**Hand-over after the customer visit: gate valve, 200 mm bore, air-operated, for ultra-high vacuum**

The customer builds coating and analysis systems. He needs a gate valve between chamber and pump, so that he can vent the chamber while the pump keeps running. We expect to sell 300 a year.

**It must fit**
- Both ports are DN200 CF to ISO 3669: 253 mm outside, 24 tapped M8 on 231.8 mm. The pipework fixes 80 ±0.5 mm from face to face.
- The frame leaves 300 mm of width and 800 mm of height for the whole valve. It opens at the top for service.
- Two fitters lift it in: 35 kg at most.

**It must do**
- Open, the full 200 mm bore is clear.
- Shut, it holds one atmosphere from either side.
- It works down to 1.3 × 10⁻⁹ mbar in clean, dry gas. No oil or grease on the vacuum side.
- The body is baked at 150 °C open and 100 °C shut.
- House air is 0.45 to 0.6 MPa. The controller switches 230 V AC and wants a contact at each end of travel.
- If the current fails, it shuts. If the air fails, a shut valve stays shut and tight, and an open one must not drop at once.
- The controls open it only when the two sides are within 2 kPa.
- About ten cycles a day, with 20,000 cycles between services. Service must not disturb the two pipe joints.

**Money**
Works cost is to stay under €2,800, for a list price near €6,000.

**Who makes it**
We are a medium-sized vacuum hardware firm. We have lathes, machining centres, sheet cutting and folding, grinding, welding, cleaning and leak testing. Regular suppliers do castings, forgings, extrusions, mouldings, springs, bellows, heat treatment, coatings and pneumatics.

# The design

## What loads the gate

The gate seal has a mean diameter of 208.5 mm. One atmosphere on it gives π/4 × 0.2085² × 101,300 = 3.46 kN. A hard 3.53 mm O-ring may push back with 5 N/mm, an estimate: 5 × 655 mm = 3.3 kN. The worst case is pressure that pushes the plate off its seat, with 6.7 kN through whatever backs the plate.

## Where the gate goes, and how it seals

| Choice | Option | Result |
|---|---|---|
| Parking the gate | Swing it sideways | 127 + 209 + 109 = 445 mm wide; the limit is 300 |
| | **Slide it up** | 270 mm wide |
| Backing the seal | One plate, backed by its guides | 6.7 kN on four small wheels, 1.7 kN each |
| | **Two plates, spread against both port flanges** | the guides carry no gas load |
| Driving it | Cylinder straight on the gate | about 160 mm more cylinder and 60 mm more bellows: some 880 mm high, even with a 40 mm lower roof |
| | **Short cylinder, crossed levers** | 699 mm high |
| Body | Mill from solid | a 40 kg block leaves a 6 kg shell; too dear |
| | **Fold and weld sheet** | chosen for cost |

## Spreading the plates without rubbing the seal

A driver plate runs between the sealing plate and the support plate. It carries eight pairs of 8 × 12 mm rollers. Two rollers stacked between the plates both roll; a single roller would slide on one of them.

While the gate travels, the rollers lie in troughs and the O-ring clears its seat by about 1 mm. A positioning plate then meets the bottom stop and holds both plates on the bore's axis. The driver goes on 8 mm, and the rollers climb 30° ramps and spread each plate by 1.8 mm. The O-ring has 2.7 mm of room, a squeeze of (3.53 − 2.7)/3.53 = 23.5%.

The rollers stop 1.6 mm past a rounded crest, on a land that falls by 2°. A hard seal then holds the driver down with 2 × 3.3 kN × tan 2° = 0.23 kN. A softer seal, or gas pressing the plate onto its seat, leaves less, and the squeezed bellows pushes the stem up; this balance must still be worked out.

Each pair bears 6.7 kN/8 = 840 N. Over 11.2 mm of contact that is about 1.15 GPa between rollers and 0.8 GPa on the seats. Soft stainless would dent, so rollers and seats are hardened 440C.

A central spring pulls the plates together. Its rate is 70,000 × 2.5⁴/(8 × 25.5³ × 2) = 10.3 N/mm, which gives 141 N shut and 104 N open. The permitted 2 kPa holds the plate with 68 N.

## From 56 mm of piston to 210 mm of gate

Two crossed levers, mirrored, cancel each other's side force. Each has a 50 mm crank arm, a 185 mm long arm and a 65 mm link. The driver moves 217.6 mm, 3.9 times the stroke. It picks up the plates after 8 mm, so they rise 209.6 mm.

A plain 3.9:1 lever would leave 2.26/3.9 = 0.58 kN at the gate. Here lever and link come almost into line as the valve shuts. The driver gets about 0.8 of the piston's force at the crest and 1.5 times at the end.

The 80 mm piston gives 5,027 mm² × 0.45 MPa = 2.26 kN. I estimate up to 1.9 kN for a hard ring and dry friction, still to be tested. A 63 mm piston would give 1.4 kN.

An edge-welded bellows seals the stem. It is 66 mm long when free, 21 mm shut and 77 mm open, an extension of 17%.

## A thin body that does not sag onto the gate

The shell is 4 mm thick, with three ribs a face at 79 mm pitch. A rib alone, as a 240 mm beam, carries 7.9 N/mm at 43 MPa and bends 0.12 mm. Plain 13 mm walls would be about as stiff, but add 12 kg where six ribs add 4 kg. That would break the mass limit.

The bonnet has an FKM seal, metal to metal outside it. A copper seal would take more heat than the 150 °C asked, but costs more and is used up at each service.

## Materials and processes at 300 a year

| Pieces | Material | Process, and what it asks |
|---|---|---|
| Shell halves | 304L | laser, fold, mill the port after folding; inner bend 5 mm |
| Ribs, floor, bottom stop | 304L | laser or saw; one thickness each |
| Port flanges | 304L | turn, drill, tap; seats and knife edges cut after welding |
| Tracks, top flange, bonnet | 304L | mill; round inside corners |
| Gate plates, driver, levers, links | 304 | laser blanks, then turned or milled; fits never left as cut |
| Brackets, crosshead | 304 | mill |
| Positioning plate | phosphor bronze | laser blank, mill |
| Cages, bushes, linkage rollers, locating pins | phosphor bronze | turn; runs dry on steel |
| Ramp seats, linkage pins | 440C | turn, harden, grind |
| Stem, bellows flange | 304L | turn; thin lips for the bellows welds |
| Rod, axles, spring cup, retainer | 304 | turn |
| Bellows | 316L | stamped, edge-welded diaphragms |
| Centre spring | 304 | coil |
| Barrel | 6061-T6 | extrude, bore, hone, anodise; one section with switch grooves |
| Neck, gland, cap, piston | 6061-T6 | mill the neck, turn the rest |

**Bought:** lock rollers, dry-film bearings, seals, clips, screws, magnet ring, 5/2 solenoid valve, check fitting, throttles, tubes, reed switches, terminal and labels.

## Building it so that the mechanism lifts out

1. Weld flanges and ribs to the shell halves, and close the shell. Add tracks, floor and top flange, then cut the sealing faces.
2. Weld the bellows to its flange and the stem, and the flange into the bonnet. Pin the crosshead; add neck, barrel, piston rod with piston, and cap.
3. Stack the gate pack. Hang it on the levers under the bonnet.
4. Lower everything into the body and fit 14 bonnet screws from below.
5. Add the air and electrical parts. Leak-test shut and open.

## Check against the brief

| Target | Verdict |
|---|---|
| Full 200 mm bore | 0.6 mm clear on nominal sizes, used up by 0.2 mm lost at the piston; sum play and tolerances, lengthen the stroke if they need it; to be tested with joint play |
| CF200 ports, 80 mm face to face | Met as drawn: 253 mm, 24 M8 on 231.8 mm, 80 mm; faces cut to 80 ±0.5 mm after welding |
| 300 × 800 mm | Met: 270 × 699 mm |
| 35 kg | About 30 kg estimated; to be weighed |
| One atmosphere either way | Contact loads worked above; tightness to be tested |
| 1.3 × 10⁻⁹ mbar, no oil | No oil or grease on the vacuum side; pressure to be tested |
| Bake 150/100 °C | To be tested; the actuator must stay outside the jacket and under 60 °C. Its aluminium neck sits straight on the hot bonnet: the heat flow must be calculated, and a heat break added if it is too much |
| Shuts on 0.45 MPa | 2.26 kN against an estimated 1.9 kN; to be tested |
| Current fails | At rest a 5/2 valve feeds its outlet B, so B's tube leads above the piston; led below it, the air would open the gate. Shutting rests on the same 2.26 kN against an estimated 1.9 kN; to be tested |
| Air fails, shut | The crests must outdo the bellows, which isn't shown yet; tightness to be tested |
| Air fails, open | The check fitting traps the air; holding time to be tested |
| Opens within 2 kPa | The spring has 104 N or more against 68 N; to be tested with a seal that sticks after baking |
| 230 V AC, two contacts | Coil met: 230 V. A reed switch at each end, for 100 mA at most; its voltage rating must be matched to the controller |
| 20,000 cycles | To be tested |
| Service without breaking joints | Met: the mechanism lifts out with both ports bolted; needs about 480 mm of lift with the gate down |
| €2,800 | Not costed; served by the folded shell, FKM bonnet seal and extruded barrel |

**Weak spots still open**
- Trapped air is no safety lock for hands in the bore. A label on the cylinder's end cap says, and the manual must say, that hands go in only with the gate shut and both air and current cut off. A mechanical gate lock is to be added. On the body, the heating jacket would hide this label.
- If air and current fail together, the gate may come down without locking. It needs an air reservoir for one shutting stroke.
- The force margin at low air pressure is thin, and the bellows' push still comes off it. Calculate the whole climb; if it falls short, fit a softer ring or a larger cylinder.
- The cylinder stands 8 mm beyond each flange face, the ribs 4 mm, and the air tubes about 33 mm on one side. A tall chamber wall must clear them, and on the other side also the supply tube, which leaves the valve straight towards it. The customer has yet to confirm this room.

design.py (build123d, millimetres) builds the pieces and their assembly, and ends with product, the parts list, where each made piece names the folder of its shop programs. Its other words: bodies: what moves as one, the first standing still; joins: how the copies of a body hold; joints: a tree, each at 0 in the pose drawn; holds_by: the pair that keeps a setting, or hand, or load; stops: copies that meet at the end of a range; loops: pins that close a linkage; couples: gears, screws, belts and cables; followers: pushed along until they touch; springs: their two ends; order: each copy with the way it comes from, and how far; show: about six seconds of the product at work; stands: false if it is held, hung or bolted down; mounted: what a wall, door or bench holds; along: threaded on before the wire is fixed; yearly: how many are made in a year; spec: the ratings, loads, sizes and flows of such a product; harnesses: wires and cables with their ends, holds and runs, cut to length. Part 1 of 2:

FILE: design.py
"""Pneumatic UHV gate valve, DN200 CF, drawn shut."""
from math import acos, asin, atan2, cos, degrees, hypot, radians, sin, sqrt, tan

from build123d import *


THREADS = {3: (0.5, 2.5), 4: (0.7, 3.3), 5: (0.8, 4.2), 6: (1, 5), 8: (1.25, 6.8), 10: (1.5, 8.5), 9.73: (0.907, 8.8)}  # pitch, tap drill
G18 = 9.73  # ISO 228 G1/8
POINT = tan(radians(20)) / 2  # height of a drill's point over its diameter
PRESS, RUN = 0.02, 0.05  # a press fit is this much and a thousandth of its size tight; running play
BREAK = 0.4  # the chamfer on cut edges that a hand meets

# Ports: ISO 3669 CF200
BORE, FLANGE_D, FACE_TO_FACE = 200, 253, 80
BOLT_CIRCLE, BOLTS, BOLT_TAP = 231.8, 24, (8, 14, 16.5)  # a tapped hole is thread, tapped depth, drilled depth, and 180 if its floor is flat
RECESS_D, RECESS_DEEP, KNIFE_D, KNIFE_DEEP, KNIFE_FLANK, FLANK_DEEP = 222.2, 1.2, 216.9, 0.65, 20, 1.4
FACE_BREAK = 0.25  # on the recess, bolt holes and leak-check grooves, which lie close together; the knife edge stays sharp
LEAK_W, LEAK_DEEP, LEAK_FROM = 2, 1.3, 111.3
SEAT_D, SEAT_Y = 220, 16
AXIS_Z = FLANGE_D / 2

# Body; heights count from the bore's axis
BODY_W, BODY_T, BOTTOM, TOP = 248, 42, -120, 380
WALL, BEND_R, WELD_GAP, FIT_UP = 4, 5, 0.1, 0.5  # the gap of a fitted seam, and the play round the bent shell
FLOOR_BEVEL = 3  # the floor's thin edge is dressed to its shell and welded right through
INNER_W, INNER_T = BODY_W - 2 * WALL, BODY_T - 2 * WALL
RIB_L, RIB_T, RIB_H, RIB_TAPER, RIB_FIRST, RIB_PITCH = 246, 15, 23, (23, 3), 146, 79
BONNET_L, BONNET_W, BONNET_T, TOP_FLANGE_T, CORNER_R = 270, 75, 11, 10, 2
ROOF = TOP - BONNET_T
SOCKET_DEEP, BONNET_SINK = 5, (11, 6)
SHELL_TOP = ROOF - TOP_FLANGE_T + SOCKET_DEEP
BONNET_SCREWS, BONNET_TAP = [(42 * k, y) for y in (-30, 30) for k in range(-3, 4)], (6, 8.5, 10, 180)
RELIEF, RELIEF_DEEP, RELIEFS = (94, 15, 4.5), 5, [(65, -8.5), (-65, 8.5)]  # room over the open levers for 1.3 of extra stroke
CORD, GROOVE_W, GROOVE_DEEP, SEAL_OFF = 2.65, 3.6, 2, 4.5
TRACK_W, TRACK_T, TRACK_L, TRACK_FROM, TRACK_SLOT, TRACK_FLARE = 20, 9, 468, -110, (13.2, 6.5), (8, 2)
TRACK_FOOT, TRACK_GAP = (10, 5), 1  # six feet hold it off the wall and the seam, so the gap rinses and pumps out
STOP_L, STOP_W, STOP_H = 30, 10, 12
LABEL, LABEL_AT = (60, 32, 0.2), (83, 338)
WARNING = (56, 34, 0.2)  # on the end cap, inside the circlip, where no heating jacket hides it

# Gate pack
PLATE_D, PLATE_T, SEAL_GAP = 218, 8, 0.2  # the ring is squeezed 23%, and 29% with the plate on the seat
GATE_RING, GATE_CORD, DOVETAIL, LIP_BREAK, DROP_HOLE = 205, 3.53, (2.9, 6.4, 2.5), 0.2, 6.6  # 55 degree groove: mouth, floor, depth
GROOVE_VENT_D, GROOVE_VENT_R, GROOVE_VENT_ANGLE = 4, 99.5, -80
LOCK_D, LOCK_L, LOCK_CIRCLE, LOCK_PAIRS, OVERRUN = 8, 12, 160, 8, 8  # pairs of DIN 5402 rollers spread the plates
RAMP_D, RAMP_T, RAMP_VENT, SPREAD, LAND = 20, 4, 1.5, 1.8, 5  # shut, a roller stands LAND past the middle of its seat
TROUGH_R, RAMP_ANGLE, CREST_R, DETENT_ANGLE = 3.5, 30, 8, 2  # the land falls behind the round crest, so the seal's force keeps the gate locked
CAGE_D, CAGE_RIM, CAGE_L, CAGE_WINDOW, CAGE_CORNER = 20, 22, 12.2, (LOCK_L + 0.2, LOCK_D + 0.1), 4  # the plates close up to the cages, clear of both seats
DOWEL, DOWEL_L, DOWEL_VENT, DOWELS, DOWEL_DEEP = 8, 24, 3, [(0, -42), (0, 42)], 6
WINDOW_D, WINDOW_CIRCLE = 36, 94
DRIVER_D, DRIVER_T, DRIVER_TOP, OPENING, OPENING_R, GUIDE_TOP = 194, 10, 93, 112, 26, 79
ARM_X, ARM_Y, ARM_W, EAR_R, EAR_FACE = 110.5, 56, 24, 10, 1
SIDE_WHEEL_Y, SIDE_LUG, SIDE_ROOM = 72, 11, 16  # four more wheels run on the tracks' floors
TONGUE_W, TONGUE_T, TONGUE_PLAY, HUB_D, SHOULDER = 26, 10, 0.2, 50, (56, 10)
CUP_D, CUP_BORE, CUP_L, CUP_FLOOR, CUP_RIM = 32, 29, 20, 1.2, (38, 1.5)
SPRING_D, SPRING_WIRE, SPRING_COILS, SPRING_L, SPRING_FREE = 28, 2.5, 2, 14.3, 28
SPRING_FOOT = SEAT_Y - CUP_L + CUP_FLOOR
RETAINER_D, RETAINER_T, RETAINER_GRIP, RETAINER_TAP = 12, 1.5, 15.5, (4, 5.7, 6.8, 180)
RETAINER_WASHER, FOOT_WASHER, SCREW_VENT = (7, 4.3, 0.5), (9, 5.3, 0.6), 1.2
RETAINER_L = LOCK_D + SPRING_FOOT + SPRING_L + RETAINER_T
AXLE_D, AXLE_IN, AXLE_COLLAR, AXLE_OUT, WHEEL_D, WHEEL_W, RACE_D = 5, 4.5, (7, 0.5), 6.2, 13, 4, 7.6  # bearing 695
AXLE_CLIP, PIN_CLIP = (3.2, 7, 0.6), (6, 12, 0.7)  # DIN 6799: groove, outside, thickness

# Linkage: two crossed levers, each almost in line with its link when shut
PIVOT, WRIST, LEVER_L, LINK_L, CRANK_L, CRANK_ANGLE, STROKE = (-85, 326), (40, 110), 185, 65, 50, 24, 56
LEVER_R, LEVER_T, LEVER_Y, LINK_W, LINK_WAIST, LINK_T, LINK_Y = 9, 6, 8, 16, 12, 5, 2
PIN_D, PIN_L, PIN_HEAD, PIN_GROOVE = 8, 14, (11, 1.5), 12.1
BUSH_D, BUSH_RIM, ROLLER_D, ROLLER_W, ROLLER_RIM = 10, (14, 0.6), 14, 5.8, (18, 0.6)  # the roller's rim keeps the crosshead off the lever
CROSSHEAD_H, CROSSHEAD_T, CROSS_PIN, CROSS_PIN_Z = 24, 14, (2.5, 12), -8.5
FOOT_L, FOOT_W, FOOT_T, LUG_R, FOOT_SCREW, FOOT_HOLE, FOOT_TAP = 40, 14, 6, 10, (13, 9.7), 5.3, (5, 7.3, 8.8)
REACH = hypot(WRIST[0] - PIVOT[0], WRIST[1] - PIVOT[1])
LEVER_SHUT = degrees(atan2(WRIST[1] - PIVOT[1], WRIST[0] - PIVOT[0]) + acos((LEVER_L**2 + REACH**2 - LINK_L**2) / (2 * LEVER_L * REACH)))


def polar(length, angle, start=(0, 0)):
    return start[0] + length * cos(radians(angle)), start[1] + length * sin(radians(angle))


def circle_of(d, count):
    """Evenly spaced places that straddle the axes."""
    return [polar(d / 2, (k + 0.5) * 360 / count) for k in range(count)]


ELBOW, CRANK = polar(LEVER_L, LEVER_SHUT, PIVOT), polar(CRANK_L, LEVER_SHUT + CRANK_ANGLE, PIVOT)
LINK_SHUT = degrees(atan2(ELBOW[1] - WRIST[1], ELBOW[0] - WRIST[0]))
LEVER_OPEN = degrees(asin((CRANK[1] + STROKE - PIVOT[1]) / CRANK_L)) - CRANK_ANGLE
ELBOW_OPEN = polar(LEVER_L, LEVER_OPEN, PIVOT)
TRAVEL = ELBOW_OPEN[1] - sqrt(LINK_L**2 - (ELBOW_OPEN[0] - WRIST[0]) ** 2) - WRIST[1]
LEVER_HOLES = [(0, 0), (LEVER_L, 0), polar(CRANK_L, CRANK_ANGLE)]
SLOT_X, SLOT_L = 39.5, 11  # the rollers' slots in the crosshead
LOCKS = circle_of(LOCK_CIRCLE, LOCK_PAIRS)
RAMPS = [(x, y + LAND) for x, y in LOCKS]
CAGE_CORNERS = [(i * (CAGE_WINDOW[0] / 2 - 0.3 * CAGE_CORNER), k * (CAGE_WINDOW[1] / 2 - 0.3 * CAGE_CORNER)) for i in (-1, 1) for k in (-1, 1)]

# Stem and bellows
STEM_D, STEM_HOLE, COLLAR_T, STUD, STUD_L, STEM_TAP = 15, 18, 4, 8, 13, (8, 15, 18)
FLATS, FLATS_H, FLATS_R = 13, 8, 5  # a spanner holds the stem here, so that the bellows is never twisted
BELLOWS_OD, BELLOWS_ID, BELLOWS_L, BELLOWS_FREE, BELLOWS_FOLDS = 37, 19, 21, 66, 36
BELLOWS_FLANGE_D, BELLOWS_FLANGE_T, LIP_H, LIP_T, LIP_ROOT = 52, 5, 2, 0.3, 33  # the bellows is welded to a thin lip at each end
FLANGE_SPIGOT = 24  # it goes through the bonnet and is welded on the vacuum side
BELLOWS_FOOT = TOP + BELLOWS_FLANGE_T + LIP_H
STEM_FOOT, STEM_TOP = CRANK[1] + CROSSHEAD_H / 2, BELLOWS_FOOT + BELLOWS_L + COLLAR_T
STEM_L = STEM_TOP - STEM_FOOT

# Air cylinder; heights count from the barrel's foot
BARREL_W, BARREL_R, BARREL_L, NECK_T, CYLINDER_D, CAP_D = 96, 5, 172, 20, 80, 82
MOUTH_D, MOUTH_L = 81.2, 2  # ISO 3601-2: a 17 degree lead-in at each end of the bore, wider than the piston's O-ring
FLUTE, FLUTE_DEEP, BOSS_W, BOSS_H = (9, 25), 2, 26, 7
SENSOR_D, SENSOR_DEEP, SENSOR_MOUTH, SENSOR_OFF, SWITCH_Y = 4.2, 2.5, 2.6, 4.5, 19
PORTS, PORT_TAP, VENT_Z, VENT_D = (81, 152), (G18, 8.5, 10.5), 71, 2.5
ORIFICES = (81, 155)
TIE_AT, TIE_D, TIE_L, TIE_HOLE, TIE_SINK = 38, 8, 160, 9, (14, 24)
TIES = [(x, y) for x in (-TIE_AT, TIE_AT) for y in (-TIE_AT, TIE_AT)]
NECK_BORE, NECK_SPIGOT, NECK_SCREWS, NECK_SINK = 42, 4, [(x, y) for x in (-16, 16) for y in (-29, 29)], (11, 10)
NECK_STEP = BELLOWS_FLANGE_T + 0.5
GLAND_Z, GLAND_T, GLAND_RIM, PISTON_T, CAP_T, PAD_D, PAD_H = 69, 17, 9, 16, 7, 44, 1
PISTON_Z = GLAND_Z + GLAND_T
CAP_Z = PISTON_Z + PISTON_T + STROKE + PAD_H
CAP_GROOVE, GLAND_GROOVE, ROD_GROOVE = (79, 2, 2.7), (79, 4.8, 2.7), (24.5, 11.5, 3.6)  # a groove is diameter, start, width
BAND_GROOVE, PISTON_GROOVE, MAGNET_GROOVE = (77, 1.2, 4), (75.5, 6.4, 3.6), (70, 11.5, 3)
CIRCLIP_D, CIRCLIP_T, CIRCLIP_SLOT = 85.5, 2.5, 2.65  # DIN 472, 82 x 2.5
ROD_D, ROD_SPIGOT, ROD_THREAD, NUT_SINK, ROD_BUSH = 20, 12, 10, (28, 9.5), (24, 9)
ROD_KEY, ROD_KEY_HOLE = (5, 4), (5.1, 5.5)  # a hexagon key turns or holds the rod from the barrel's top
BARREL_Z = AXIS_Z + TOP + NECK_T
ROD_L = TOP + NECK_T + PISTON_Z - STEM_TOP
BOSS_X, FLUTE_X = -BARREL_W / 2 - BOSS_H, BARREL_W / 2 - FLUTE_DEEP

# Air and electrical fittings
VALVE, VALVE_Z, VALVE_SCREW_Y, VALVE_PITCH, EXHAUST_PITCH, SPACER_L = (22, 35, 50), 18, 15.5, 19, 37, 20
VALVE_AT = (FLUTE_X + SPACER_L + VALVE[0] / 2, 2.5, BARREL_Z + VALVE_Z)
VALVE_HOLES = (-VALVE_PITCH / 2, VALVE_PITCH / 2)
COVER_H, PILOT_H, COIL_H = 12, 20, 29
WASHER_T, CHECK_H = 1, 20
TUBE_D, FITTING_H, THROTTLE_H, THROTTLE_REACH, THROTTLE_SWING = 6, 14, 17, 22, (35, 12)
SWITCH_L, SWITCH_OUT = 22, 6
SWITCH_Z = [PISTON_Z + MAGNET_GROOVE[1] + MAGNET_GROOVE[2] / 2 + lift for lift in (0, STROKE)]
TERMINAL, TERMINAL_Y, TERMINAL_Z, TERMINAL_PITCH = (27, 11, 35), 7, 38, 35
TERMINAL_SCREWS, TERMINAL_TAP = (TERMINAL_Z - TERMINAL_PITCH / 2, TERMINAL_Z + TERMINAL_PITCH / 2), (3, 7, 9)

UP, DOWN = (Align.CENTER, Align.CENTER, Align.MIN), (Align.CENTER, Align.CENTER, Align.MAX)
NORTH, SOUTH = (Align.CENTER, Align.MIN), (Align.CENTER, Align.MAX)


def revolved(points):
    """A body of revolution from (radius, height) points."""
    with BuildPart() as body:
        with BuildSketch(Plane.XZ):
            Polygon(*points, align=None)
        revolve(axis=Axis.Z)
    return body.part


def turned(outside, inside=(), grooves=()):
    """A turned piece from its rising outer and inner profiles, with grooves round the outside."""
    with BuildPart() as body:
        with BuildSketch(Plane.XZ):
            Polygon(*outside, *(inside[::-1] or [(0, outside[-1][1]), (0, outside[0][1])]), align=None)
            for d, start, width in grooves:
                with Locations((d / 2, start)):
                    Rectangle(max(r for r, _ in outside), width, align=Align.MIN, mode=Mode.SUBTRACT)
        revolve(axis=Axis.Z)
    return body.part


def ring(outer, inner, height):
    with BuildPart() as body:
        Cylinder(outer / 2, height, align=UP)
        Hole(inner / 2)
    return body.part


def rims(body):
    """The outer edges of the lowest and the highest face."""
    faces = body.faces().sort_by(Axis.Z)
    return faces[0].outer_wire().edges() + faces[-1].outer_wire().edges()


def tapped(d, deep, drilled, angle=140):
    """The room of a blind tapped hole, from z = 0 down."""
    core = THREADS[d][1]
    return revolved([(0, 0), (d / 2, 0), (d / 2, -deep), (core / 2, -deep), (core / 2, -drilled), (0, -drilled - POINT * core * (angle == 140))])


def ramp_line():
    """The top of a seat, along the roller's way: back, trough, ramp, crest and land."""
    rest, end, rise, fall = LAND - OVERRUN, RAMP_D / 2 + 1, tan(radians(RAMP_ANGLE)), tan(radians(DETENT_ANGLE))
    touch = polar(LOCK_D / 2, RAMP_ANGLE - 90, (rest, RAMP_T - SPREAD + LOCK_D / 2))
    trough = rest - 0.15  # at rest the roller is just clear of the back
    low = touch[1] - rise * (touch[0] - trough)
    crest = (RAMP_T - low + fall * LAND + rise * trough) / (rise + fall)
    with BuildLine() as top:
        FilletPolyline((-end, RAMP_T), (trough - (RAMP_T - low) / rise, RAMP_T), (trough, low), *[(at, RAMP_T + fall * (LAND - at)) for at in (crest, end)], radius=(TROUGH_R, TROUGH_R, CREST_R))
    return top.wire()


# Profiles of the turned pieces: (radius, height), rising
FLANGE_T = FACE_TO_FACE / 2 - SEAT_Y
SPIGOT_H = BODY_T / 2 - SEAT_Y
KNIFE = [(KNIFE_D / 2 - (RECESS_DEEP - KNIFE_DEEP) * tan(radians(KNIFE_FLANK)), FLANGE_T - RECESS_DEEP), (KNIFE_D / 2, FLANGE_T - KNIFE_DEEP),
         (KNIFE_D / 2 + (FLANK_DEEP - KNIFE_DEEP) / tan(radians(KNIFE_FLANK)), FLANGE_T - FLANK_DEEP), (RECESS_D / 2, FLANGE_T - FLANK_DEEP),
         (RECESS_D / 2, FLANGE_T - FACE_BREAK), (RECESS_D / 2 + FACE_BREAK, FLANGE_T)]
FLANGE_OUT = [(SEAT_D / 2 - 0.5, 0), (SEAT_D / 2, 0.5), (SEAT_D / 2, SPIGOT_H), (FLANGE_D / 2 - BREAK, SPIGOT_H), (FLANGE_D / 2, SPIGOT_H + BREAK),
              (FLANGE_D / 2, FLANGE_T - 1), (FLANGE_D / 2 - 1, FLANGE_T)]
FLANGE_IN = [(BORE / 2 + 0.5, 0), (BORE / 2, 0.5), (BORE / 2, FLANGE_T - RECESS_DEEP - BREAK), (BORE / 2 + BREAK, FLANGE_T - RECESS_DEEP), *KNIFE]
GATE_T, GATE_R = PLATE_T - SEAL_GAP, (GATE_RING + GATE_CORD) / 2
GATE_GROOVE = [(GATE_R - DOVETAIL[0] / 2, GATE_T), (GATE_R - DOVETAIL[1] / 2, GATE_T - DOVETAIL[2]), (GATE_R + DOVETAIL[1] / 2, GATE_T - DOVETAIL[2]), (GATE_R + DOVETAIL[0] / 2, GATE_T)]
LIP_W = DOVETAIL[0] / 2 + LIP_BREAK
GATE_LIPS = [(GATE_R - LIP_W, GATE_T), (GATE_R, GATE_T - LIP_W), (GATE_R + LIP_W, GATE_T)]
RAMP_R, PIN_R, BUSH_R, AXLE_R, DOWEL_R, CAGE_R = ((d + PRESS + d / 1000) / 2 for d in (RAMP_D, PIN_D, BUSH_D, AXLE_D, DOWEL, CAGE_D))
ROD_BUSH_R, ROD_BUSH_BORE = (ROD_BUSH[0] + 0.07) / 2, ROD_D + 2 * RUN  # held by its fit alone, which closes the bore by 0.05
RAMP_OUT = [(RAMP_R - 0.3, 0), (RAMP_R, 0.3), (RAMP_R, RAMP_T + 0.3)]
CAGE_OUT = [(CAGE_R - 0.3, -CAGE_L / 2), (CAGE_R, -DRIVER_T / 2), (CAGE_R, DRIVER_T / 2), (CAGE_RIM / 2, DRIVER_T / 2), (CAGE_RIM / 2, CAGE_L / 2)]
DOWEL_END = [(DOWEL_R, TONGUE_T / 2 - 0.5), (DOWEL / 2 - RUN, TONGUE_T / 2), (DOWEL / 2 - RUN, DOWEL_L / 2 - 0.3), (DOWEL / 2 - RUN - 0.3, DOWEL_L / 2)]
DOWEL_OUT = [(r, -z) for r, z in DOWEL_END[::-1]] + DOWEL_END
JOURNAL_R = (PIN_D - RUN) / 2
PIN_OUT = [(PIN_HEAD[0] / 2, -PIN_HEAD[1]), (PIN_HEAD[0] / 2, 0), (PIN_R, 0), (PIN_R, LEVER_T - 0.3), (JOURNAL_R, LEVER_T), (JOURNAL_R, PIN_L - 0.3), (JOURNAL_R - 0.3, PIN_L)]
BUSH_OUT = [(BUSH_RIM[0] / 2, -BUSH_RIM[1]), (BUSH_RIM[0] / 2, 0), (BUSH_R, 0), (BUSH_R, LINK_T - 0.5), (BUSH_R - 0.2, LINK_T)]
ROLLER_OUT = [((ROLLER_D - RUN) / 2, 0), ((ROLLER_D - RUN) / 2, ROLLER_W - ROLLER_RIM[1]), (ROLLER_RIM[0] / 2, ROLLER_W - ROLLER_RIM[1]), (ROLLER_RIM[0] / 2, ROLLER_W)]
AXLE_PROFILE = [(AXLE_R - 0.2, -AXLE_IN), (AXLE_R, 0.4 - AXLE_IN), (AXLE_R, 0), (AXLE_COLLAR[0] / 2, 0), (AXLE_COLLAR[0] / 2, AXLE_COLLAR[1]),
                (AXLE_D / 2, AXLE_COLLAR[1]), (AXLE_D / 2, AXLE_OUT - 0.3), (AXLE_D / 2 - 0.3, AXLE_OUT)]
AXLE_GROOVE, CLIP_GROOVE = (AXLE_CLIP[0], AXLE_COLLAR[1] + WHEEL_W, AXLE_CLIP[2] + 0.05), (PIN_CLIP[0], PIN_GROOVE, PIN_CLIP[2] + 0.05)
CUP_OUT = [(CUP_D / 2 - 0.5, 0), (CUP_D / 2 - RUN, 0.5), (CUP_D / 2 - RUN, CUP_L - CUP_RIM[1]), (CUP_RIM[0] / 2 - 0.2, CUP_L - CUP_RIM[1]), (CUP_RIM[0] / 2 - 0.2, CUP_L)]
CUP_IN = [(RETAINER_D / 2 + 2, 0), (RETAINER_D / 2 + 2, CUP_FLOOR), (CUP_BORE / 2, CUP_FLOOR), (CUP_BORE / 2, CUP_L)]
CUP_SEAT = [(CUP_D / 2, 0), (CUP_D / 2, PLATE_T - CUP_RIM[1] - BREAK), (CUP_D / 2 + BREAK, PLATE_T - CUP_RIM[1]), (CUP_RIM[0] / 2, PLATE_T - CUP_RIM[1]),
            (CUP_RIM[0] / 2, PLATE_T - BREAK), (CUP_RIM[0] / 2 + BREAK, PLATE_T)]
RETAINER_OUT = [(RETAINER_D / 2, 0), (RETAINER_D / 2, RETAINER_L - RETAINER_T), (SPRING_D / 2, RETAINER_L - RETAINER_T), (SPRING_D / 2, RETAINER_L)]
RETAINER_IN = [(2.25, 0), (2.25, RETAINER_GRIP), (4, RETAINER_GRIP), (4, RETAINER_L)]
STUD_END, STUD_RELIEF = [(STUD / 2 - 1, -STUD_L), (STUD / 2, 1 - STUD_L), (STUD / 2, 0)], (STUD - 1.8, -2.5, 2.5)
STEM_LIP, FLANGE_LIP = (LIP_ROOT, STEM_L - COLLAR_T + LIP_T, LIP_H - LIP_T), (LIP_ROOT, BELLOWS_FLANGE_T, LIP_H - LIP_T)
STEM_OUT = [*STUD_END, (STEM_D / 2, 0), (STEM_D / 2, STEM_L - COLLAR_T), (BELLOWS_OD / 2, STEM_L - COLLAR_T), (BELLOWS_OD / 2, STEM_L)]
ROD_TOP, ROD_RELIEF = ROD_L + PISTON_T - 0.5, (ROD_THREAD - 2.2, ROD_L + 3.7, 3)
ROD_OUT = [*STUD_END, (ROD_D / 2 - 0.7, 0), (ROD_D / 2, 2), (ROD_D / 2, ROD_L - 0.3), (ROD_D / 2 - 0.3, ROD_L), ((ROD_SPIGOT - RUN) / 2, ROD_L),
           ((ROD_SPIGOT - RUN) / 2, ROD_L + 5), (ROD_THREAD / 2, ROD_L + 5), (ROD_THREAD / 2, ROD_TOP - 1), (ROD_THREAD / 2 - 1, ROD_TOP)]
BELLOWS_FLANGE_OUT = [((FLANGE_SPIGOT - RUN) / 2, -BONNET_T), ((FLANGE_SPIGOT - RUN) / 2, 0), (BELLOWS_FLANGE_D / 2 - RUN, 0), (BELLOWS_FLANGE_D / 2 - RUN, BELLOWS_FLANGE_T),
                      (BELLOWS_OD / 2, BELLOWS_FLANGE_T), (BELLOWS_OD / 2, BELLOWS_FLANGE_T + LIP_H)]
CAP_R, PISTON_R, ANNULUS_R = CAP_D / 2 - 0.08, CYLINDER_D / 2 - 0.2, CYLINDER_D / 2 - 1.5
GLAND_OUT = [(CAP_R - 1.5, 0), (CAP_R - 1.5, 3.3), (CAP_R, 3.3), (CAP_R, GLAND_RIM - 0.3), (CAP_R - 0.1, GLAND_RIM), (ANNULUS_R, GLAND_RIM),
             (ANNULUS_R, GLAND_T - PAD_H), (PAD_D / 2, GLAND_T - PAD_H), (PAD_D / 2, GLAND_T)]
GLAND_IN = [(ROD_BUSH[0] / 2 + 0.3, 0), (ROD_BUSH[0] / 2, 0.5), (ROD_BUSH[0] / 2, ROD_BUSH[1]), (ROD_D / 2 + 0.15, ROD_BUSH[1]), (ROD_D / 2 + 0.15, GLAND_T)]
ROD_BUSH_OUT = [(ROD_BUSH_R, 0), (ROD_BUSH_R, ROD_BUSH[1] - 1), (ROD_BUSH_R - 0.5, ROD_BUSH[1])]
CAP_OUT = [(PAD_D / 2, -PAD_H), (PAD_D / 2, 0), (CAP_R - 0.1, 0), (CAP_R, 0.3), (CAP_R, CAP_T)]
PISTON_OUT = [(PISTON_R, 0), (PISTON_R, MAGNET_GROOVE[1]), (ANNULUS_R, MAGNET_GROOVE[1]), (ANNULUS_R, PISTON_T)]
PISTON_IN = [(8.1, 0), (8.1, 1.15), (ROD_SPIGOT / 2, 1.15), (ROD_SPIGOT / 2, PISTON_T - NUT_SINK[1]), (NUT_SINK[0] / 2, PISTON_T - NUT_SINK[1]), (NUT_SINK[0] / 2, PISTON_T)]
BARREL_IN = [(CAP_D / 2 + 0.5, 0), (CAP_D / 2, 1.5), (CAP_D / 2, GLAND_Z + GLAND_RIM), (MOUTH_D / 2, GLAND_Z + GLAND_RIM), (CYLINDER_D / 2, GLAND_Z + GLAND_RIM + MOUTH_L),
             (CYLINDER_D / 2, CAP_Z - MOUTH_L), (MOUTH_D / 2, CAP_Z), (CAP_D / 2, CAP_Z), (CAP_D / 2, BARREL_L - 1), (CAP_D / 2 + 0.5, BARREL_L)]
CIRCLIP_GROOVES = [(CIRCLIP_D, z, CIRCLIP_SLOT) for z in (GLAND_Z - CIRCLIP_SLOT, CAP_Z + CAP_T)]
LEAD_INS = [[(CAP_D / 2 + 0.7, z), (CAP_D / 2, z + run)] for z, run in ((GLAND_Z, 4.3), (CAP_Z + CAP_T, -1.9))]  # they lead the O-rings out of those grooves and past the breather
FOOT_SCREWS = [(s * (PIVOT[0] + k * FOOT_SCREW[0]), -s * (LINK_Y + FOOT_SCREW[1])) for s in (1, -1) for k in (-1, 1)]


# Body
def make_shell_half():
    with BuildPart() as half:
        with BuildSketch(Plane.XZ.offset(-SHELL_TOP)):
            RectangleRounded(BODY_W, BODY_T, BEND_R + WALL)
            RectangleRounded(INNER_W, INNER_T, BEND_R, mode=Mode.SUBTRACT)
        extrude(amount=SHELL_TOP - BOTTOM)
        split(bisect_by=Plane.XY)
        Hole(SEAT_D / 2 + WELD_GAP)
    return half.part


def make_port_flange():
    with BuildPart() as flange:
        add(turned(FLANGE_OUT, FLANGE_IN))
        bolt_hole = tapped(*BOLT_TAP)
        with Locations(*[(x, y, FLANGE_T) for x, y in circle_of(BOLT_CIRCLE, BOLTS)]):
            add(bolt_hole, mode=Mode.SUBTRACT)
            CounterSinkHole(BOLT_TAP[0] / 2, BOLT_TAP[0] / 2 + FACE_BREAK, BOLT_TAP[1], 90)
        for width, deep, taper in ((LEAK_W, LEAK_DEEP, 0), (LEAK_W + 2 * FACE_BREAK, FACE_BREAK, 45)):  # leak-check grooves, and their broken lips
            with BuildSketch(Plane.XY.offset(FLANGE_T)):
                with PolarLocations(FLANGE_D / 2, 2):
                    SlotCenterToCenter(FLANGE_D - 2 * LEAK_FROM, width)
            extrude(amount=-deep, taper=taper, mode=Mode.SUBTRACT)
    return flange.part


def make_rib():
    end, (long, drop) = RIB_L / 2, RIB_TAPER
    with BuildPart() as rib:
        with BuildSketch():
            Polygon((-end, 0), (end, 0), (end, RIB_H - drop), (end - long, RIB_H), (long - end, RIB_H), (-end, RIB_H - drop), align=None)
        extrude(amount=RIB_T)
    return rib.part


def make_floor():
    with BuildPart() as floor:
        with BuildSketch():
            add(mouth(-WELD_GAP))
        extrude(amount=WALL)
        chamfer(floor.edges().group_by(Axis.Z)[0], FLOOR_BEVEL)
    return floor.part


def make_bottom_stop():
    with BuildPart() as stop:
        Box(STOP_L, STOP_W, STOP_H, align=UP)
    return stop.part


def make_track():
    end, flank, (run, flare) = TRACK_L / 2, TRACK_SLOT[0] / 2, TRACK_FLARE
    with BuildPart() as track:
        with Locations((0, 0, TRACK_T)):
            Box(TRACK_L, TRACK_W, TRACK_T - TRACK_GAP, align=DOWN)
        with GridLocations((TRACK_L - TRACK_FOOT[0]) / 2, TRACK_W - TRACK_FOOT[1], 3, 2):
            Box(*TRACK_FOOT, TRACK_GAP, align=UP)
        with BuildSketch(Plane.XY.offset(TRACK_T)):  # the groove flares to take in the wheels
            Polygon((-end, 0), (end, 0), (end, flank + flare), (end - run, flank), (run - end, flank), (-end, flank + flare), align=None)
            mirror(about=Plane.XZ)
        extrude(amount=-TRACK_SLOT[1], mode=Mode.SUBTRACT)
    return track.part


def mouth(grown=0):
    """The outline of the shell's mouth, grown all round."""
    with BuildSketch() as outline:
        RectangleRounded(INNER_W + 2 * grown, INNER_T + 2 * grown, BEND_R + grown)
    return outline.face()


def make_top_flange():
    with BuildPart() as flange:
        with BuildSketch():
            RectangleRounded(BONNET_L, BONNET_W, CORNER_R)
            add(mouth(), mode=Mode.SUBTRACT)
        extrude(amount=TOP_FLANGE_T)
        chamfer(rims(flange), BREAK)
        extrude(mouth(WALL + FIT_UP), SOCKET_DEEP, mode=Mode.SUBTRACT)
        with BuildSketch(Plane.XY.offset(TOP_FLANGE_T)):  # O-ring groove
            add(mouth(SEAL_OFF + GROOVE_W / 2))
            add(mouth(SEAL_OFF - GROOVE_W / 2), mode=Mode.SUBTRACT)
        extrude(amount=-GROOVE_DEEP, mode=Mode.SUBTRACT)
        with Locations(*[Location(at, (180, 0, 0)) for at in BONNET_SCREWS]):
            Hole(3.3)
            CounterSinkHole(BONNET_SINK[0] / 2, BONNET_SINK[0] / 2 + BREAK, BONNET_SINK[1], 90)
    return flange.part


def make_bonnet():
    with BuildPart() as bonnet:
        with BuildSketch():
            RectangleRounded(BONNET_L, BONNET_W, CORNER_R)
        extrude(amount=BONNET_T)
        chamfer(rims(bonnet), BREAK)
        Hole(FLANGE_SPIGOT / 2)
        with BuildSketch():
            with Locations(*RELIEFS):
                RectangleRounded(*RELIEF)
        extrude(amount=RELIEF_DEEP, mode=Mode.SUBTRACT)
        with Locations(*NECK_SCREWS):  # M6, tapped right through outside the seal
            Hole(3)
        for hole, places in ((tapped(*BONNET_TAP), BONNET_SCREWS), (tapped(*FOOT_TAP), FOOT_SCREWS)):
            with Locations(*[Location(at, (180, 0, 0)) for at in places]):
                add(hole, mode=Mode.SUBTRACT)
    return bonnet.part


# Gate pack
def disc(thick):
    """A gate plate with the pockets for the seats and the locating pins in its inner face."""
    with BuildPart() as plate:
        Cylinder(PLATE_D / 2, thick, align=UP)
        chamfer(plate.edges().filter_by(GeomType.CIRCLE), 0.5)
        with Locations(*RAMPS):
            Cylinder(RAMP_D / 2, RAMP_T, align=UP, mode=Mode.SUBTRACT)
        with Locations(*DOWELS):
            Cylinder(DOWEL / 2, DOWEL_DEEP, align=UP, mode=Mode.SUBTRACT)
    return plate.part


def make_sealing_plate():
    with BuildPart() as plate:
        add(disc(GATE_T))
        add(revolved(GATE_GROOVE), mode=Mode.SUBTRACT)
        add(revolved(GATE_LIPS), mode=Mode.SUBTRACT)
        add(tapped(*RETAINER_TAP), rotation=(180, 0, 0), mode=Mode.SUBTRACT)
        for d, radius in ((DROP_HOLE, GATE_R), (GROOVE_VENT_D, GROOVE_VENT_R)):  # one lets the cutter in, the other vents the groove
            with Locations((*polar(radius, GROOVE_VENT_ANGLE), GATE_T)):
                Hole(d / 2, DOVETAIL[2])
    return plate.part


def make_support_plate():
    with BuildPart() as plate:
        add(disc(PLATE_T))
        add(turned(CUP_SEAT), mode=Mode.SUBTRACT)
        with Locations(*DOWELS):
            Hole(DOWEL_VENT / 2)
        with Locations(*circle_of(WINDOW_CIRCLE, 4)):
            Hole(WINDOW_D / 2)
        chamfer(plate.edges(Select.LAST).filter_by(GeomType.CIRCLE), BREAK)
    return plate.part


def make_ramp_seat():
    top = ramp_line()
    with BuildPart() as seat:
        add(turned(RAMP_OUT))
        Hole(RAMP_VENT / 2)
        with BuildSketch(Plane.YZ):
            with BuildLine():
                add(top)
                Polyline(top @ 0, (0, RAMP_D), top @ 1)
            make_face()
        extrude(amount=RAMP_D, both=True, mode=Mode.SUBTRACT)
    return seat.part


def make_roller_cage():
    with BuildPart() as cage:
        add(turned(CAGE_OUT))
        Box(*CAGE_WINDOW, CAGE_L, mode=Mode.SUBTRACT)
        with Locations(*CAGE_CORNERS):
            Hole(CAGE_CORNER / 2)
    return cage.part


def driver_outline(stock=0):
    with BuildSketch() as outline:
        Circle(DRIVER_D / 2)
        with Locations((0, ARM_Y), (0, -ARM_Y)):
            Rectangle(2 * ARM_X, ARM_W)
        with Locations((0, SIDE_WHEEL_Y), (0, -SIDE_WHEEL_Y)):
            SlotCenterToCenter(2 * ARM_X, SIDE_LUG)
        Rectangle(2 * (WRIST[0] + EAR_R), WRIST[1], align=NORTH)
        with Locations((0, DRIVER_TOP)):
            RectangleRounded(2 * (WRIST[0] - EAR_R), WRIST[1], 5, align=NORTH, mode=Mode.SUBTRACT)
        with Locations(WRIST, (-WRIST[0], WRIST[1])):
            Circle(EAR_R)
        RectangleRounded(OPENING, OPENING, OPENING_R, mode=Mode.SUBTRACT)
        with Locations((0, GUIDE_TOP)):  # guide for the positioning plate
            RectangleRounded(TONGUE_W - 2 * stock, 2 * DRIVER_D, 5, align=SOUTH, mode=Mode.SUBTRACT)
        chamfer([v for v in outline.vertices() if abs(v.X) < TONGUE_W and abs(v.Y + OPENING / 2) < 0.01], 4)
    return outline.face()


def make_driver():
    with BuildPart() as driver:
        extrude(driver_outline(), DRIVER_T / 2, both=True)
        with Locations(*LOCKS):
            Hole(CAGE_D / 2)
        with Locations(Rot(0, 0, 0), Rot(0, 180, 0)):
            with Locations((*WRIST, EAR_FACE)):  # each ear is thinned for its link
                Box(3 * EAR_R, 2 * EAR_R + 4, DRIVER_T, align=UP, mode=Mode.SUBTRACT)
                Hole(PIN_D / 2)
            with Locations(*[(ARM_X, y, AXLE_IN - DRIVER_T / 2) for y in (SIDE_WHEEL_Y, -SIDE_WHEEL_Y)]):  # and each lug for its wheel
                Cylinder(SIDE_ROOM / 2, DRIVER_T, align=UP, mode=Mode.SUBTRACT)
                Hole(AXLE_D / 2)
            with Locations(*[Location((ARM_X, y, 0), (0, 90, 0)) for y in (ARM_Y, -ARM_Y)]):
                Hole(AXLE_D / 2, AXLE_IN + 2)
            with Locations(*[(ARM_X - AXLE_IN - 2, y) for y in (ARM_Y, -ARM_Y)]):  # vents behind the axles
                Hole(1.5)
    return driver.part


def tongue_outline():
    foot, head = BOTTOM + WALL + STOP_H, GUIDE_TOP - 2
    with BuildSketch() as outline:
        with Locations((0, foot)):
            Rectangle(TONGUE_W - TONGUE_PLAY, head - foot, align=NORTH)
        Circle(HUB_D / 2)
        with Locations((0, OVERRUN - OPENING / 2)):  # the driver lifts the pack by these shoulders
            Rectangle(*SHOULDER, align=NORTH)
        fillet(outline.vertices(), 4.5)
    return outline.face()


def make_positioning_plate():
    with BuildPart() as plate:
        extrude(tongue_outline(), TONGUE_T / 2, both=True)
        Hole(CUP_D / 2 + 1)
        with Locations(*DOWELS):
            Hole(DOWEL / 2)
    return plate.part


def make_locating_pin():
    return turned(DOWEL_OUT, [(DOWEL_VENT / 2, -DOWEL_L / 2), (DOWEL_VENT / 2, DOWEL_L / 2)])


def make_spring_cup():
    return turned(CUP_OUT, CUP_IN)


def make_spring_retainer():
    return turned(RETAINER_OUT, RETAINER_IN)


def make_centre_spring():
    return ring(SPRING_D, SPRING_D - 2 * SPRING_WIRE, SPRING_L)  # the room of the coils


def make_axle():
    return turned(AXLE_PROFILE, grooves=[AXLE_GROOVE])


# Linkage
def make_lever():
    with BuildPart() as lever:
        with BuildSketch():
            Polygon(*LEVER_HOLES, align=None)
            offset(amount=LEVER_R)
        extrude(amount=LEVER_T)
        with Locations(*LEVER_HOLES):
            Hole(PIN_D / 2)
    return lever.part


def make_link():
    with BuildPart() as link:
        with BuildSketch():
            SlotCenterPoint((LINK_L / 2, 0), (LINK_L, 0), LINK_WAIST)  # the waist clears the crosshead when open
            with Locations((0, 0), (LINK_L, 0)):
                Circle(LINK_W / 2)
        extrude(amount=LINK_T)
        with Locations((0, 0), (LINK_L, 0)):
            Hole(BUSH_D / 2)
    return link.part


def bracket_outline():
    drop = ROOF - PIVOT[1]
    with BuildSketch() as outline:
        Polygon((-LUG_R, -LUG_R), (LUG_R, -LUG_R), (FOOT_L / 2, drop - FOOT_T), (FOOT_L / 2, drop), (-FOOT_L / 2, drop), (-FOOT_L / 2, drop - FOOT_T), align=None)
        fillet(outline.vertices().group_by(Axis.Y)[0], LUG_R)
    return outline.face()


def make_pivot_bracket():
    drop = ROOF - PIVOT[1]
    with BuildPart() as bracket:
        extrude(bracket_outline(), FOOT_W)
        with Locations((0, drop - FOOT_T, LINK_T)):
            Box(FOOT_L, 2 * drop, FOOT_W, align=(Align.CENTER, Align.MAX, Align.MIN), mode=Mode.SUBTRACT)
        with Locations(*[Location((k * FOOT_SCREW[0], drop, FOOT_SCREW[1]), (-90, 0, 0)) for k in (-1, 1)]):
            Hole(FOOT_HOLE / 2, FOOT_T)
        Hole(BUSH_D / 2)
    return bracket.part


def make_crosshead():
    with BuildPart() as head:
        with BuildSketch():
            SlotCenterToCenter(2 * SLOT_X + SLOT_L, CROSSHEAD_H)
            with Locations((SLOT_X, 0), (-SLOT_X, 0)):
                SlotCenterToCenter(SLOT_L, ROLLER_D, mode=Mode.SUBTRACT)
        extrude(amount=CROSSHEAD_T / 2, both=True)
        with Locations(Rot(90, 0, 0)):  # tapped right through, so it vents
            Hole(STUD / 2)
        with Locations((0, CROSSHEAD_H / 2 + CROSS_PIN_Z)):
            Hole(CROSS_PIN[0] / 2)
    return head.part


def make_linkage_pin():
    return turned(PIN_OUT, grooves=[CLIP_GROOVE])


def make_linkage_bush():
    return turned(BUSH_OUT, [(PIN_D / 2, -BUSH_RIM[1]), (PIN_D / 2, LINK_T)])


def make_roller():
    return turned(ROLLER_OUT, [(PIN_D / 2, 0), (PIN_D / 2, ROLLER_W)])


def make_stem():
    with BuildPart() as stem:
        add(turned(STEM_OUT, grooves=[STUD_RELIEF, STEM_LIP]))
        add(Pos(0, 0, STEM_L) * tapped(*STEM_TAP), mode=Mode.SUBTRACT)
        with BuildSketch(Plane.XZ):
            with GridLocations(FLATS + 2 * FLATS_R, 0, 2, 1):
                SlotCenterToCenter(2 * FLATS_H, 2 * FLATS_R, rotation=90)
            with Locations((0, CROSS_PIN_Z)):
                Circle(CROSS_PIN[0] / 2)
        extrude(amount=STEM_D, both=True, mode=Mode.SUBTRACT)
    return stem.part


def make_bellows():
    return ring(BELLOWS_OD, BELLOWS_ID, BELLOWS_L)  # the room of the diaphragms


def make_bellows_flange():
    return turned(BELLOWS_FLANGE_OUT, [(STEM_HOLE / 2, -BONNET_T), (STEM_HOLE / 2, BELLOWS_FLANGE_T + LIP_H)], [FLANGE_LIP])


# Air cylinder
def make_neck():
    with BuildPart() as neck:
        with BuildSketch():
            RectangleRounded(BARREL_W, BARREL_W, CORNER_R)
        extrude(amount=NECK_T)
        Cylinder(CAP_D / 2 - RUN, NECK_T + NECK_SPIGOT, align=UP)  # this spigot centres the barrel
        with Locations(Rot(180, 0, 0)):  # this step centres the neck on the bellows flange
            CounterBoreHole(NECK_BORE / 2, BELLOWS_FLANGE_D / 2, NECK_STEP)
        with Locations(*[(x, y, NECK_T) for x, y in NECK_SCREWS]):
            CounterBoreHole(3.3, NECK_SINK[0] / 2, NECK_SINK[1])
        with Locations(*TIES):
            Hole(TIE_D / 2)
    return neck.part


def barrel_section():
    """The extruded section without its bore: fluted on three sides, with a port boss on the fourth."""
    side, (near, far) = BARREL_W / 2, FLUTE
    with BuildSketch() as groove:  # for a round reed switch
        with Locations((-SENSOR_DEEP, 0)):
            Circle(SENSOR_D / 2)
        Rectangle(2 * SENSOR_DEEP, SENSOR_MOUTH)
    with BuildSketch() as flutes:
        Polygon((side, near), (side, far), (FLUTE_X, far - FLUTE_DEEP), (FLUTE_X, near + FLUTE_DEEP), align=None)
        with Locations((side, SENSOR_OFF)):
            add(groove.sketch)
        mirror(about=Plane.XZ)
    with BuildSketch() as section:
        RectangleRounded(BARREL_W, BARREL_W, BARREL_R)
        with Locations((-side, 0)):
            RectangleRounded(2 * BOSS_H, BOSS_W, 1)
        with PolarLocations(0, 3, -90, 270):
            add(flutes.sketch, mode=Mode.SUBTRACT)
        with Locations(*[Location((-side, y), 180) for y in (SWITCH_Y, -SWITCH_Y)]):
            add(groove.sketch, mode=Mode.SUBTRACT)
        with Locations(*TIES):
            Circle(TIE_HOLE / 2, mode=Mode.SUBTRACT)
    return section.face()


def make_barrel():
    port, screw_hole = tapped(*PORT_TAP), tapped(*TERMINAL_TAP)
    with BuildPart() as barrel:
        extrude(barrel_section(), BARREL_L)
        chamfer(rims(barrel), BREAK)
        for profile in (BARREL_IN, *LEAD_INS):
            add(turned(profile), mode=Mode.SUBTRACT)
        for d, z, width in CIRCLIP_GROOVES:
            with Locations((0, 0, z)):
                Cylinder(d / 2, width, align=UP, mode=Mode.SUBTRACT)
        with Locations(*[(x, y, BARREL_L) for x, y in TIES]):
            CounterSinkHole(TIE_SINK[0] / 2, TIE_SINK[0] / 2 + BREAK, TIE_SINK[1], 90)
        with Locations(*[Location((BOSS_X, 0, z), (0, -90, 0)) for z in PORTS]):
            add(port, mode=Mode.SUBTRACT)
        with Locations(*[Location((BOSS_X, TERMINAL_Y, z), (0, -90, 0)) for z in TERMINAL_SCREWS]):
            add(screw_hole, mode=Mode.SUBTRACT)
        with Locations(*[Location((BOSS_X, 0, z), (0, -90, 0)) for z in ORIFICES], Location((0, -BARREL_W / 2, VENT_Z), (90, 0, 0))):
            Hole(VENT_D / 2, 20)  # the ports' orifices, and the breather of the bellows' room
        with Locations(*[Location((FLUTE_X, VALVE_SCREW_Y, VALVE_Z + z), (0, 90, 0)) for z in VALVE_HOLES]):
            Hole(2, 15)
    return barrel.part


def make_gland():
    d, start, width = ROD_GROOVE
    with BuildPart() as gland:
        add(turned(GLAND_OUT, GLAND_IN, [GLAND_GROOVE]))
        with Locations((0, 0, start)):
            Cylinder(d / 2, width, align=UP, mode=Mode.SUBTRACT)
    return gland.part


def make_rod_bush():
    return turned(ROD_BUSH_OUT, [(ROD_BUSH_BORE / 2, 0), (ROD_BUSH_BORE / 2, ROD_BUSH[1])])


def make_end_cap():
    return turned(CAP_OUT, grooves=[CAP_GROOVE])


def make_piston():
    return turned(PISTON_OUT, PISTON_IN, [BAND_GROOVE, PISTON_GROOVE, MAGNET_GROOVE])


def make_piston_rod():
    with BuildPart() as rod:
        add(turned(ROD_OUT, grooves=[STUD_RELIEF, ROD_RELIEF]))
        with Locations((0, 0, ROD_TOP)):
            Hole(ROD_KEY_HOLE[0] / 2, ROD_KEY_HOLE[1])
        add(Pos(0, 0, ROD_TOP - ROD_KEY[1]) * hexagon(*ROD_KEY), mode=Mode.SUBTRACT)
    return rod.part


# Bought parts
def make_cap_screw(d, length, vented=False):
    head, key = {3: (5.5, 2.5), 4: (7, 3), 5: (8.5, 4), 6: (10, 5), 8: (13, 6)}[d]  # ISO 4762
    with BuildPart() as screw:
        Cylinder(head / 2, d, align=UP)
        Cylinder(d / 2, length, align=DOWN)
        ends = screw.edges().filter_by(GeomType.CIRCLE).sort_by(Axis.Z)
        chamfer([ends[0], ends[-1]], d / 10)
        with BuildSketch(Plane.XY.offset(d)):
            RegularPolygon(key / 2, 6, major_radius=False)
        extrude(amount=-0.55 * d, mode=Mode.SUBTRACT)
        if vented:
            Hole(SCREW_VENT / 2)
    return screw.part


def hexagon(flats, height):
    with BuildPart() as body:
        with BuildSketch():
            RegularPolygon(flats / 2, 6, major_radius=False)
        extrude(amount=height)
    return body.part


def make_nut():
    with BuildPart() as nut:
        add(hexagon(16, 8.4))  # ISO 4032 M10
        Hole(ROD_THREAD / 2)
    return nut.part


def make_o_ring(bore, cord):
    with BuildPart() as seal:
        Torus((bore + cord) / 2, cord / 2)
    return seal.part


def make_bonnet_seal():
    path = mouth(SEAL_OFF).outer_wire()
    with BuildPart() as seal:
        with BuildSketch(Plane(path @ 0, z_dir=path % 0)):
            Circle(CORD / 2)
        sweep(path=path)
    return seal.part


def make_lock_roller():
    with BuildPart() as roller:
        Cylinder(LOCK_D / 2, LOCK_L)
        fillet(roller.edges().filter_by(GeomType.CIRCLE), 0.4)
    return roller.part


def make_cross_pin():
    d, length = CROSS_PIN  # ISO 8752
    with BuildPart() as pin:
        Cylinder(d / 2, length)
        chamfer(pin.edges().filter_by(GeomType.CIRCLE), 0.25)
        Hole(d / 2 - 0.5)
        Box(0.3, d, length, align=(Align.CENTER, Align.MAX, Align.CENTER), mode=Mode.SUBTRACT)
    return pin.part


def make_e_clip(groove, outer, thick):
    with BuildPart() as clip:
        with BuildSketch():
            Circle(outer / 2)
            Circle(groove / 2, mode=Mode.SUBTRACT)
            Rectangle(outer, 0.85 * groove, align=(Align.MIN, Align.CENTER), mode=Mode.SUBTRACT)
        extrude(amount=thick)
    return clip.part


def make_circlip():
    with BuildPart() as clip:
        with BuildSketch():
            Circle(CIRCLIP_D / 2)
            with Locations((0, -1.4)):
                Circle(CIRCLIP_D / 2 - 5.6, mode=Mode.SUBTRACT)
            with Locations((0, 5.5 - CIRCLIP_D / 2)):  # lugs, gap and plier holes
                Rectangle(24, 7)
                Rectangle(10, 14, mode=Mode.SUBTRACT)
                with GridLocations(17, 0, 2, 1):
                    Circle(1.5, mode=Mode.SUBTRACT)
        extrude(amount=CIRCLIP_T)
    return clip.part


def make_label(size=LABEL):
    with BuildPart() as label:
        with BuildSketch():
            RectangleRounded(*size[:2], 1.5)
        extrude(amount=size[2])
    return label.part


VALVE_PORTS = [Location((0, -VALVE[1] / 2, z), (90, 0, 0)) for z in VALVE_HOLES] + [Location((0, VALVE[1] / 2, 0), (-90, 0, 0))]  # B, A, supply
EXHAUSTS = [Location((0, VALVE[1] / 2, k * EXHAUST_PITCH / 2), (-90, 0, 0)) for k in (-1, 1)]


def make_solenoid_body():
    with BuildPart() as body:
        Box(*VALVE)
        fillet(body.edges().filter_by(Axis.Z), 1)
        with Locations(*VALVE_PORTS, *EXHAUSTS):
            Hole(G18 / 2, 9)
        with Locations(*[Location((0, VALVE_SCREW_Y - VALVE_AT[1], z), (0, 90, 0)) for z in VALVE_HOLES]):
            Hole(2.15)
        with Locations(*[Location((k * 7.5, 0, k * 18), (90, 0, 0)) for k in (-1, 1)]):  # for a manifold's screws
            Hole(1.6)
    return body.part


def make_solenoid_ends():
    with BuildPart() as ends:
        with Locations((0, 0, VALVE[2] / 2)):
            Box(VALVE[0] - 0.6, VALVE[1] - 1, PILOT_H, align=UP)
        with Locations((0, 0, -VALVE[2] / 2)):
            Box(VALVE[0] - 0.6, VALVE[1] - 4, COVER_H, align=DOWN)
        fillet(ends.edges().filter_by(Axis.Z), 2)
        with Locations(Location((0, 0.5 - VALVE[1] / 2, (VALVE[2] + PILOT_H) / 2), (90, 0, 0))):  # manual override
            Hole(3.2, 2)
            Cylinder(2.5, 4)
    return ends.part


def make_solenoid_coil():
    with BuildPart() as coil:
        Box(VALVE[0], COIL_H + 2, COIL_H, align=UP)
        with Locations((0, -COIL_H, 3)):  # the plug
            Box(VALVE[0] - 3, 28, 25, align=UP)
        chamfer(coil.edges().filter_by(Axis.Y), 0.8)
        with Locations((0, 0, COIL_H)):  # the coil's nut
            Cylinder(9, 7, align=UP)
        with Locations((0, -COIL_H - 2, 3)):  # cable gland
            Cylinder(7.5, 20, align=DOWN)
            Cylinder(3.5, 20, align=DOWN, mode=Mode.SUBTRACT)
        with Locations(Location((0, -COIL_H - 14, 15.5), (90, 0, 0))):  # the plug's sunk screw
            Hole(2.5, 1.5)
    return coil.part


def g18_stud(body):
    """A fitting with a G1/8 stud and a hexagon under the given round body."""
    with BuildPart() as stud:
        add(turned([(G18 / 2 - 0.5, -6.5), (G18 / 2, -6), (G18 / 2, 0), *body]))
        add(hexagon(13, 5))
    return stud.part


def make_push_in_fitting():
    collar = make_fitting_collar()
    with BuildPart() as fitting:
        add(g18_stud([(6, 0), (6, FITTING_H - 3)]))
        with Locations((0, 0, FITTING_H)):
            CounterBoreHole(2, TUBE_D / 2 + 0.1, FITTING_H)
            add(collar, mode=Mode.SUBTRACT)
    return fitting.part


def make_fitting_collar():
    return turned([(4.6, -7), (4.6, -6), (4, -6), (4, -3), (5.5, -3), (5.5, 0)], [(TUBE_D / 2 + 0.1, -7), (TUBE_D / 2 + 0.1, 0)])


def make_check_fitting():
    with BuildPart() as fitting:
        add(g18_stud([(6, 0), (6, CHECK_H - 3), (5.5, CHECK_H - 3), (5.5, CHECK_H)]))
        with Locations((0, 0, CHECK_H)):
            CounterBoreHole(2, TUBE_D / 2 + 0.1, FITTING_H)
    return fitting.part


def make_silencer():
    return g18_stud([(5.5, 0), (5.5, 5), (4, 14)])


def make_throttle_stud():
    with BuildPart() as stud:
        add(g18_stud([(5, 0), (5, 25), (2.5, 25), (2.5, 32), (6, 32), (6, 37), (5, 38)]))
        add(Pos(0, 0, 25) * hexagon(11, 3))  # the needle's lock nut
        Hole(2, THROTTLE_H + 2)
        with Locations(Location((0, 0, THROTTLE_H), (0, 90, 0))):
            Hole(1.5)
    return stud.part


def make_throttle_elbow():
    with BuildPart() as elbow:
        with Locations((0, 0, 5)):
            Cylinder(7.5, 20, align=UP)
        with Locations(Location((0, 0, THROTTLE_H), (0, -90, 0))):
            Cylinder(6, THROTTLE_REACH, align=UP)
            Cylinder(TUBE_D / 2 + 0.1, THROTTLE_REACH, align=UP, mode=Mode.SUBTRACT)
        Hole(5)
    return elbow.part


def make_reed_switch():
    with BuildPart() as switch:
        Cylinder(SENSOR_D / 2, SWITCH_L)
        with Locations((0, 0, 4 - SWITCH_L / 2)):  # the lead leaves through the groove's mouth
            Box(SWITCH_OUT, SENSOR_MOUTH - 0.2, 8, align=(Align.MAX, Align.CENTER, Align.CENTER))
    return switch.part

def make_switch_terminal():
    with BuildPart() as block:
        Box(*TERMINAL, align=UP)
        fillet(block.edges().filter_by(Axis.Z), 1.5)
        Box(TERMINAL_PITCH + 7, TERMINAL[1], 3, align=UP)
        with Locations(Location((-4, 0, TERMINAL[2] - 2), (0, 30, 0))):  # latch
            Box(4, 6, 12, align=UP)
        with GridLocations(TERMINAL_PITCH, 0, 2, 1):
            Hole(1.7)
    return block.part


# Places. FRONT and BACK lie on the bore's axis in the middle plane, y up and z outward.
AXIS = Pos(0, 0, AXIS_Z)
FRONT, BACK = SIDES = [AXIS * Rot(0, 0, turn) * Rot(90, 0, 0) for turn in (0, 180)]
BARREL, SOLENOID, FLIP = Pos(0, 0, BARREL_Z), Pos(*VALVE_AT), Rot(180, 0, 0)
AXLES = [side * Pos(ARM_X, y) * Rot(0, 90, 0) for side in SIDES for y in (-ARM_Y, ARM_Y)]
AXLES += [side * Pos(ARM_X, y, AXLE_IN - DRIVER_T / 2) * Rot(0, 0, 180) for side in SIDES for y in (-SIDE_WHEEL_Y, SIDE_WHEEL_Y)]
THROTTLES = [BARREL * Pos(BOSS_X - WASHER_T, 0, z) * Rot(0, -90, 0) * Rot(0, 0, swing) for z, swing in zip(PORTS, THROTTLE_SWING)]
FITTINGS = [SOLENOID * port * Pos(0, 0, WASHER_T) for port in VALVE_PORTS]
SWITCHES = [BARREL * Pos(SENSOR_DEEP - BARREL_W / 2, SWITCH_Y, z) for z in SWITCH_Z]
O_RINGS = {"Gate O-ring": (GATE_RING, GATE_CORD), "Cap O-ring": (78.5, 2), "Piston O-ring": (75, CORD),
           "Rod O-ring": (19.6, CORD), "Spigot O-ring": (ROD_SPIGOT, 1.5)}  # bore as fitted, and cord
SOLD_BORES = {"Gate O-ring": 202.8, "Cap O-ring": 78, "Rod O-ring": 20}


def in_groove(foot, groove):
    return BARREL * Pos(0, 0, foot + groove[1] + groove[2] / 2)


if __name__ == "__main__":
    half, flange, rib, track, ramp, lock_roller = make_shell_half(), make_port_flange(), make_rib(), make_track(), make_ramp_seat(), make_lock_roller()
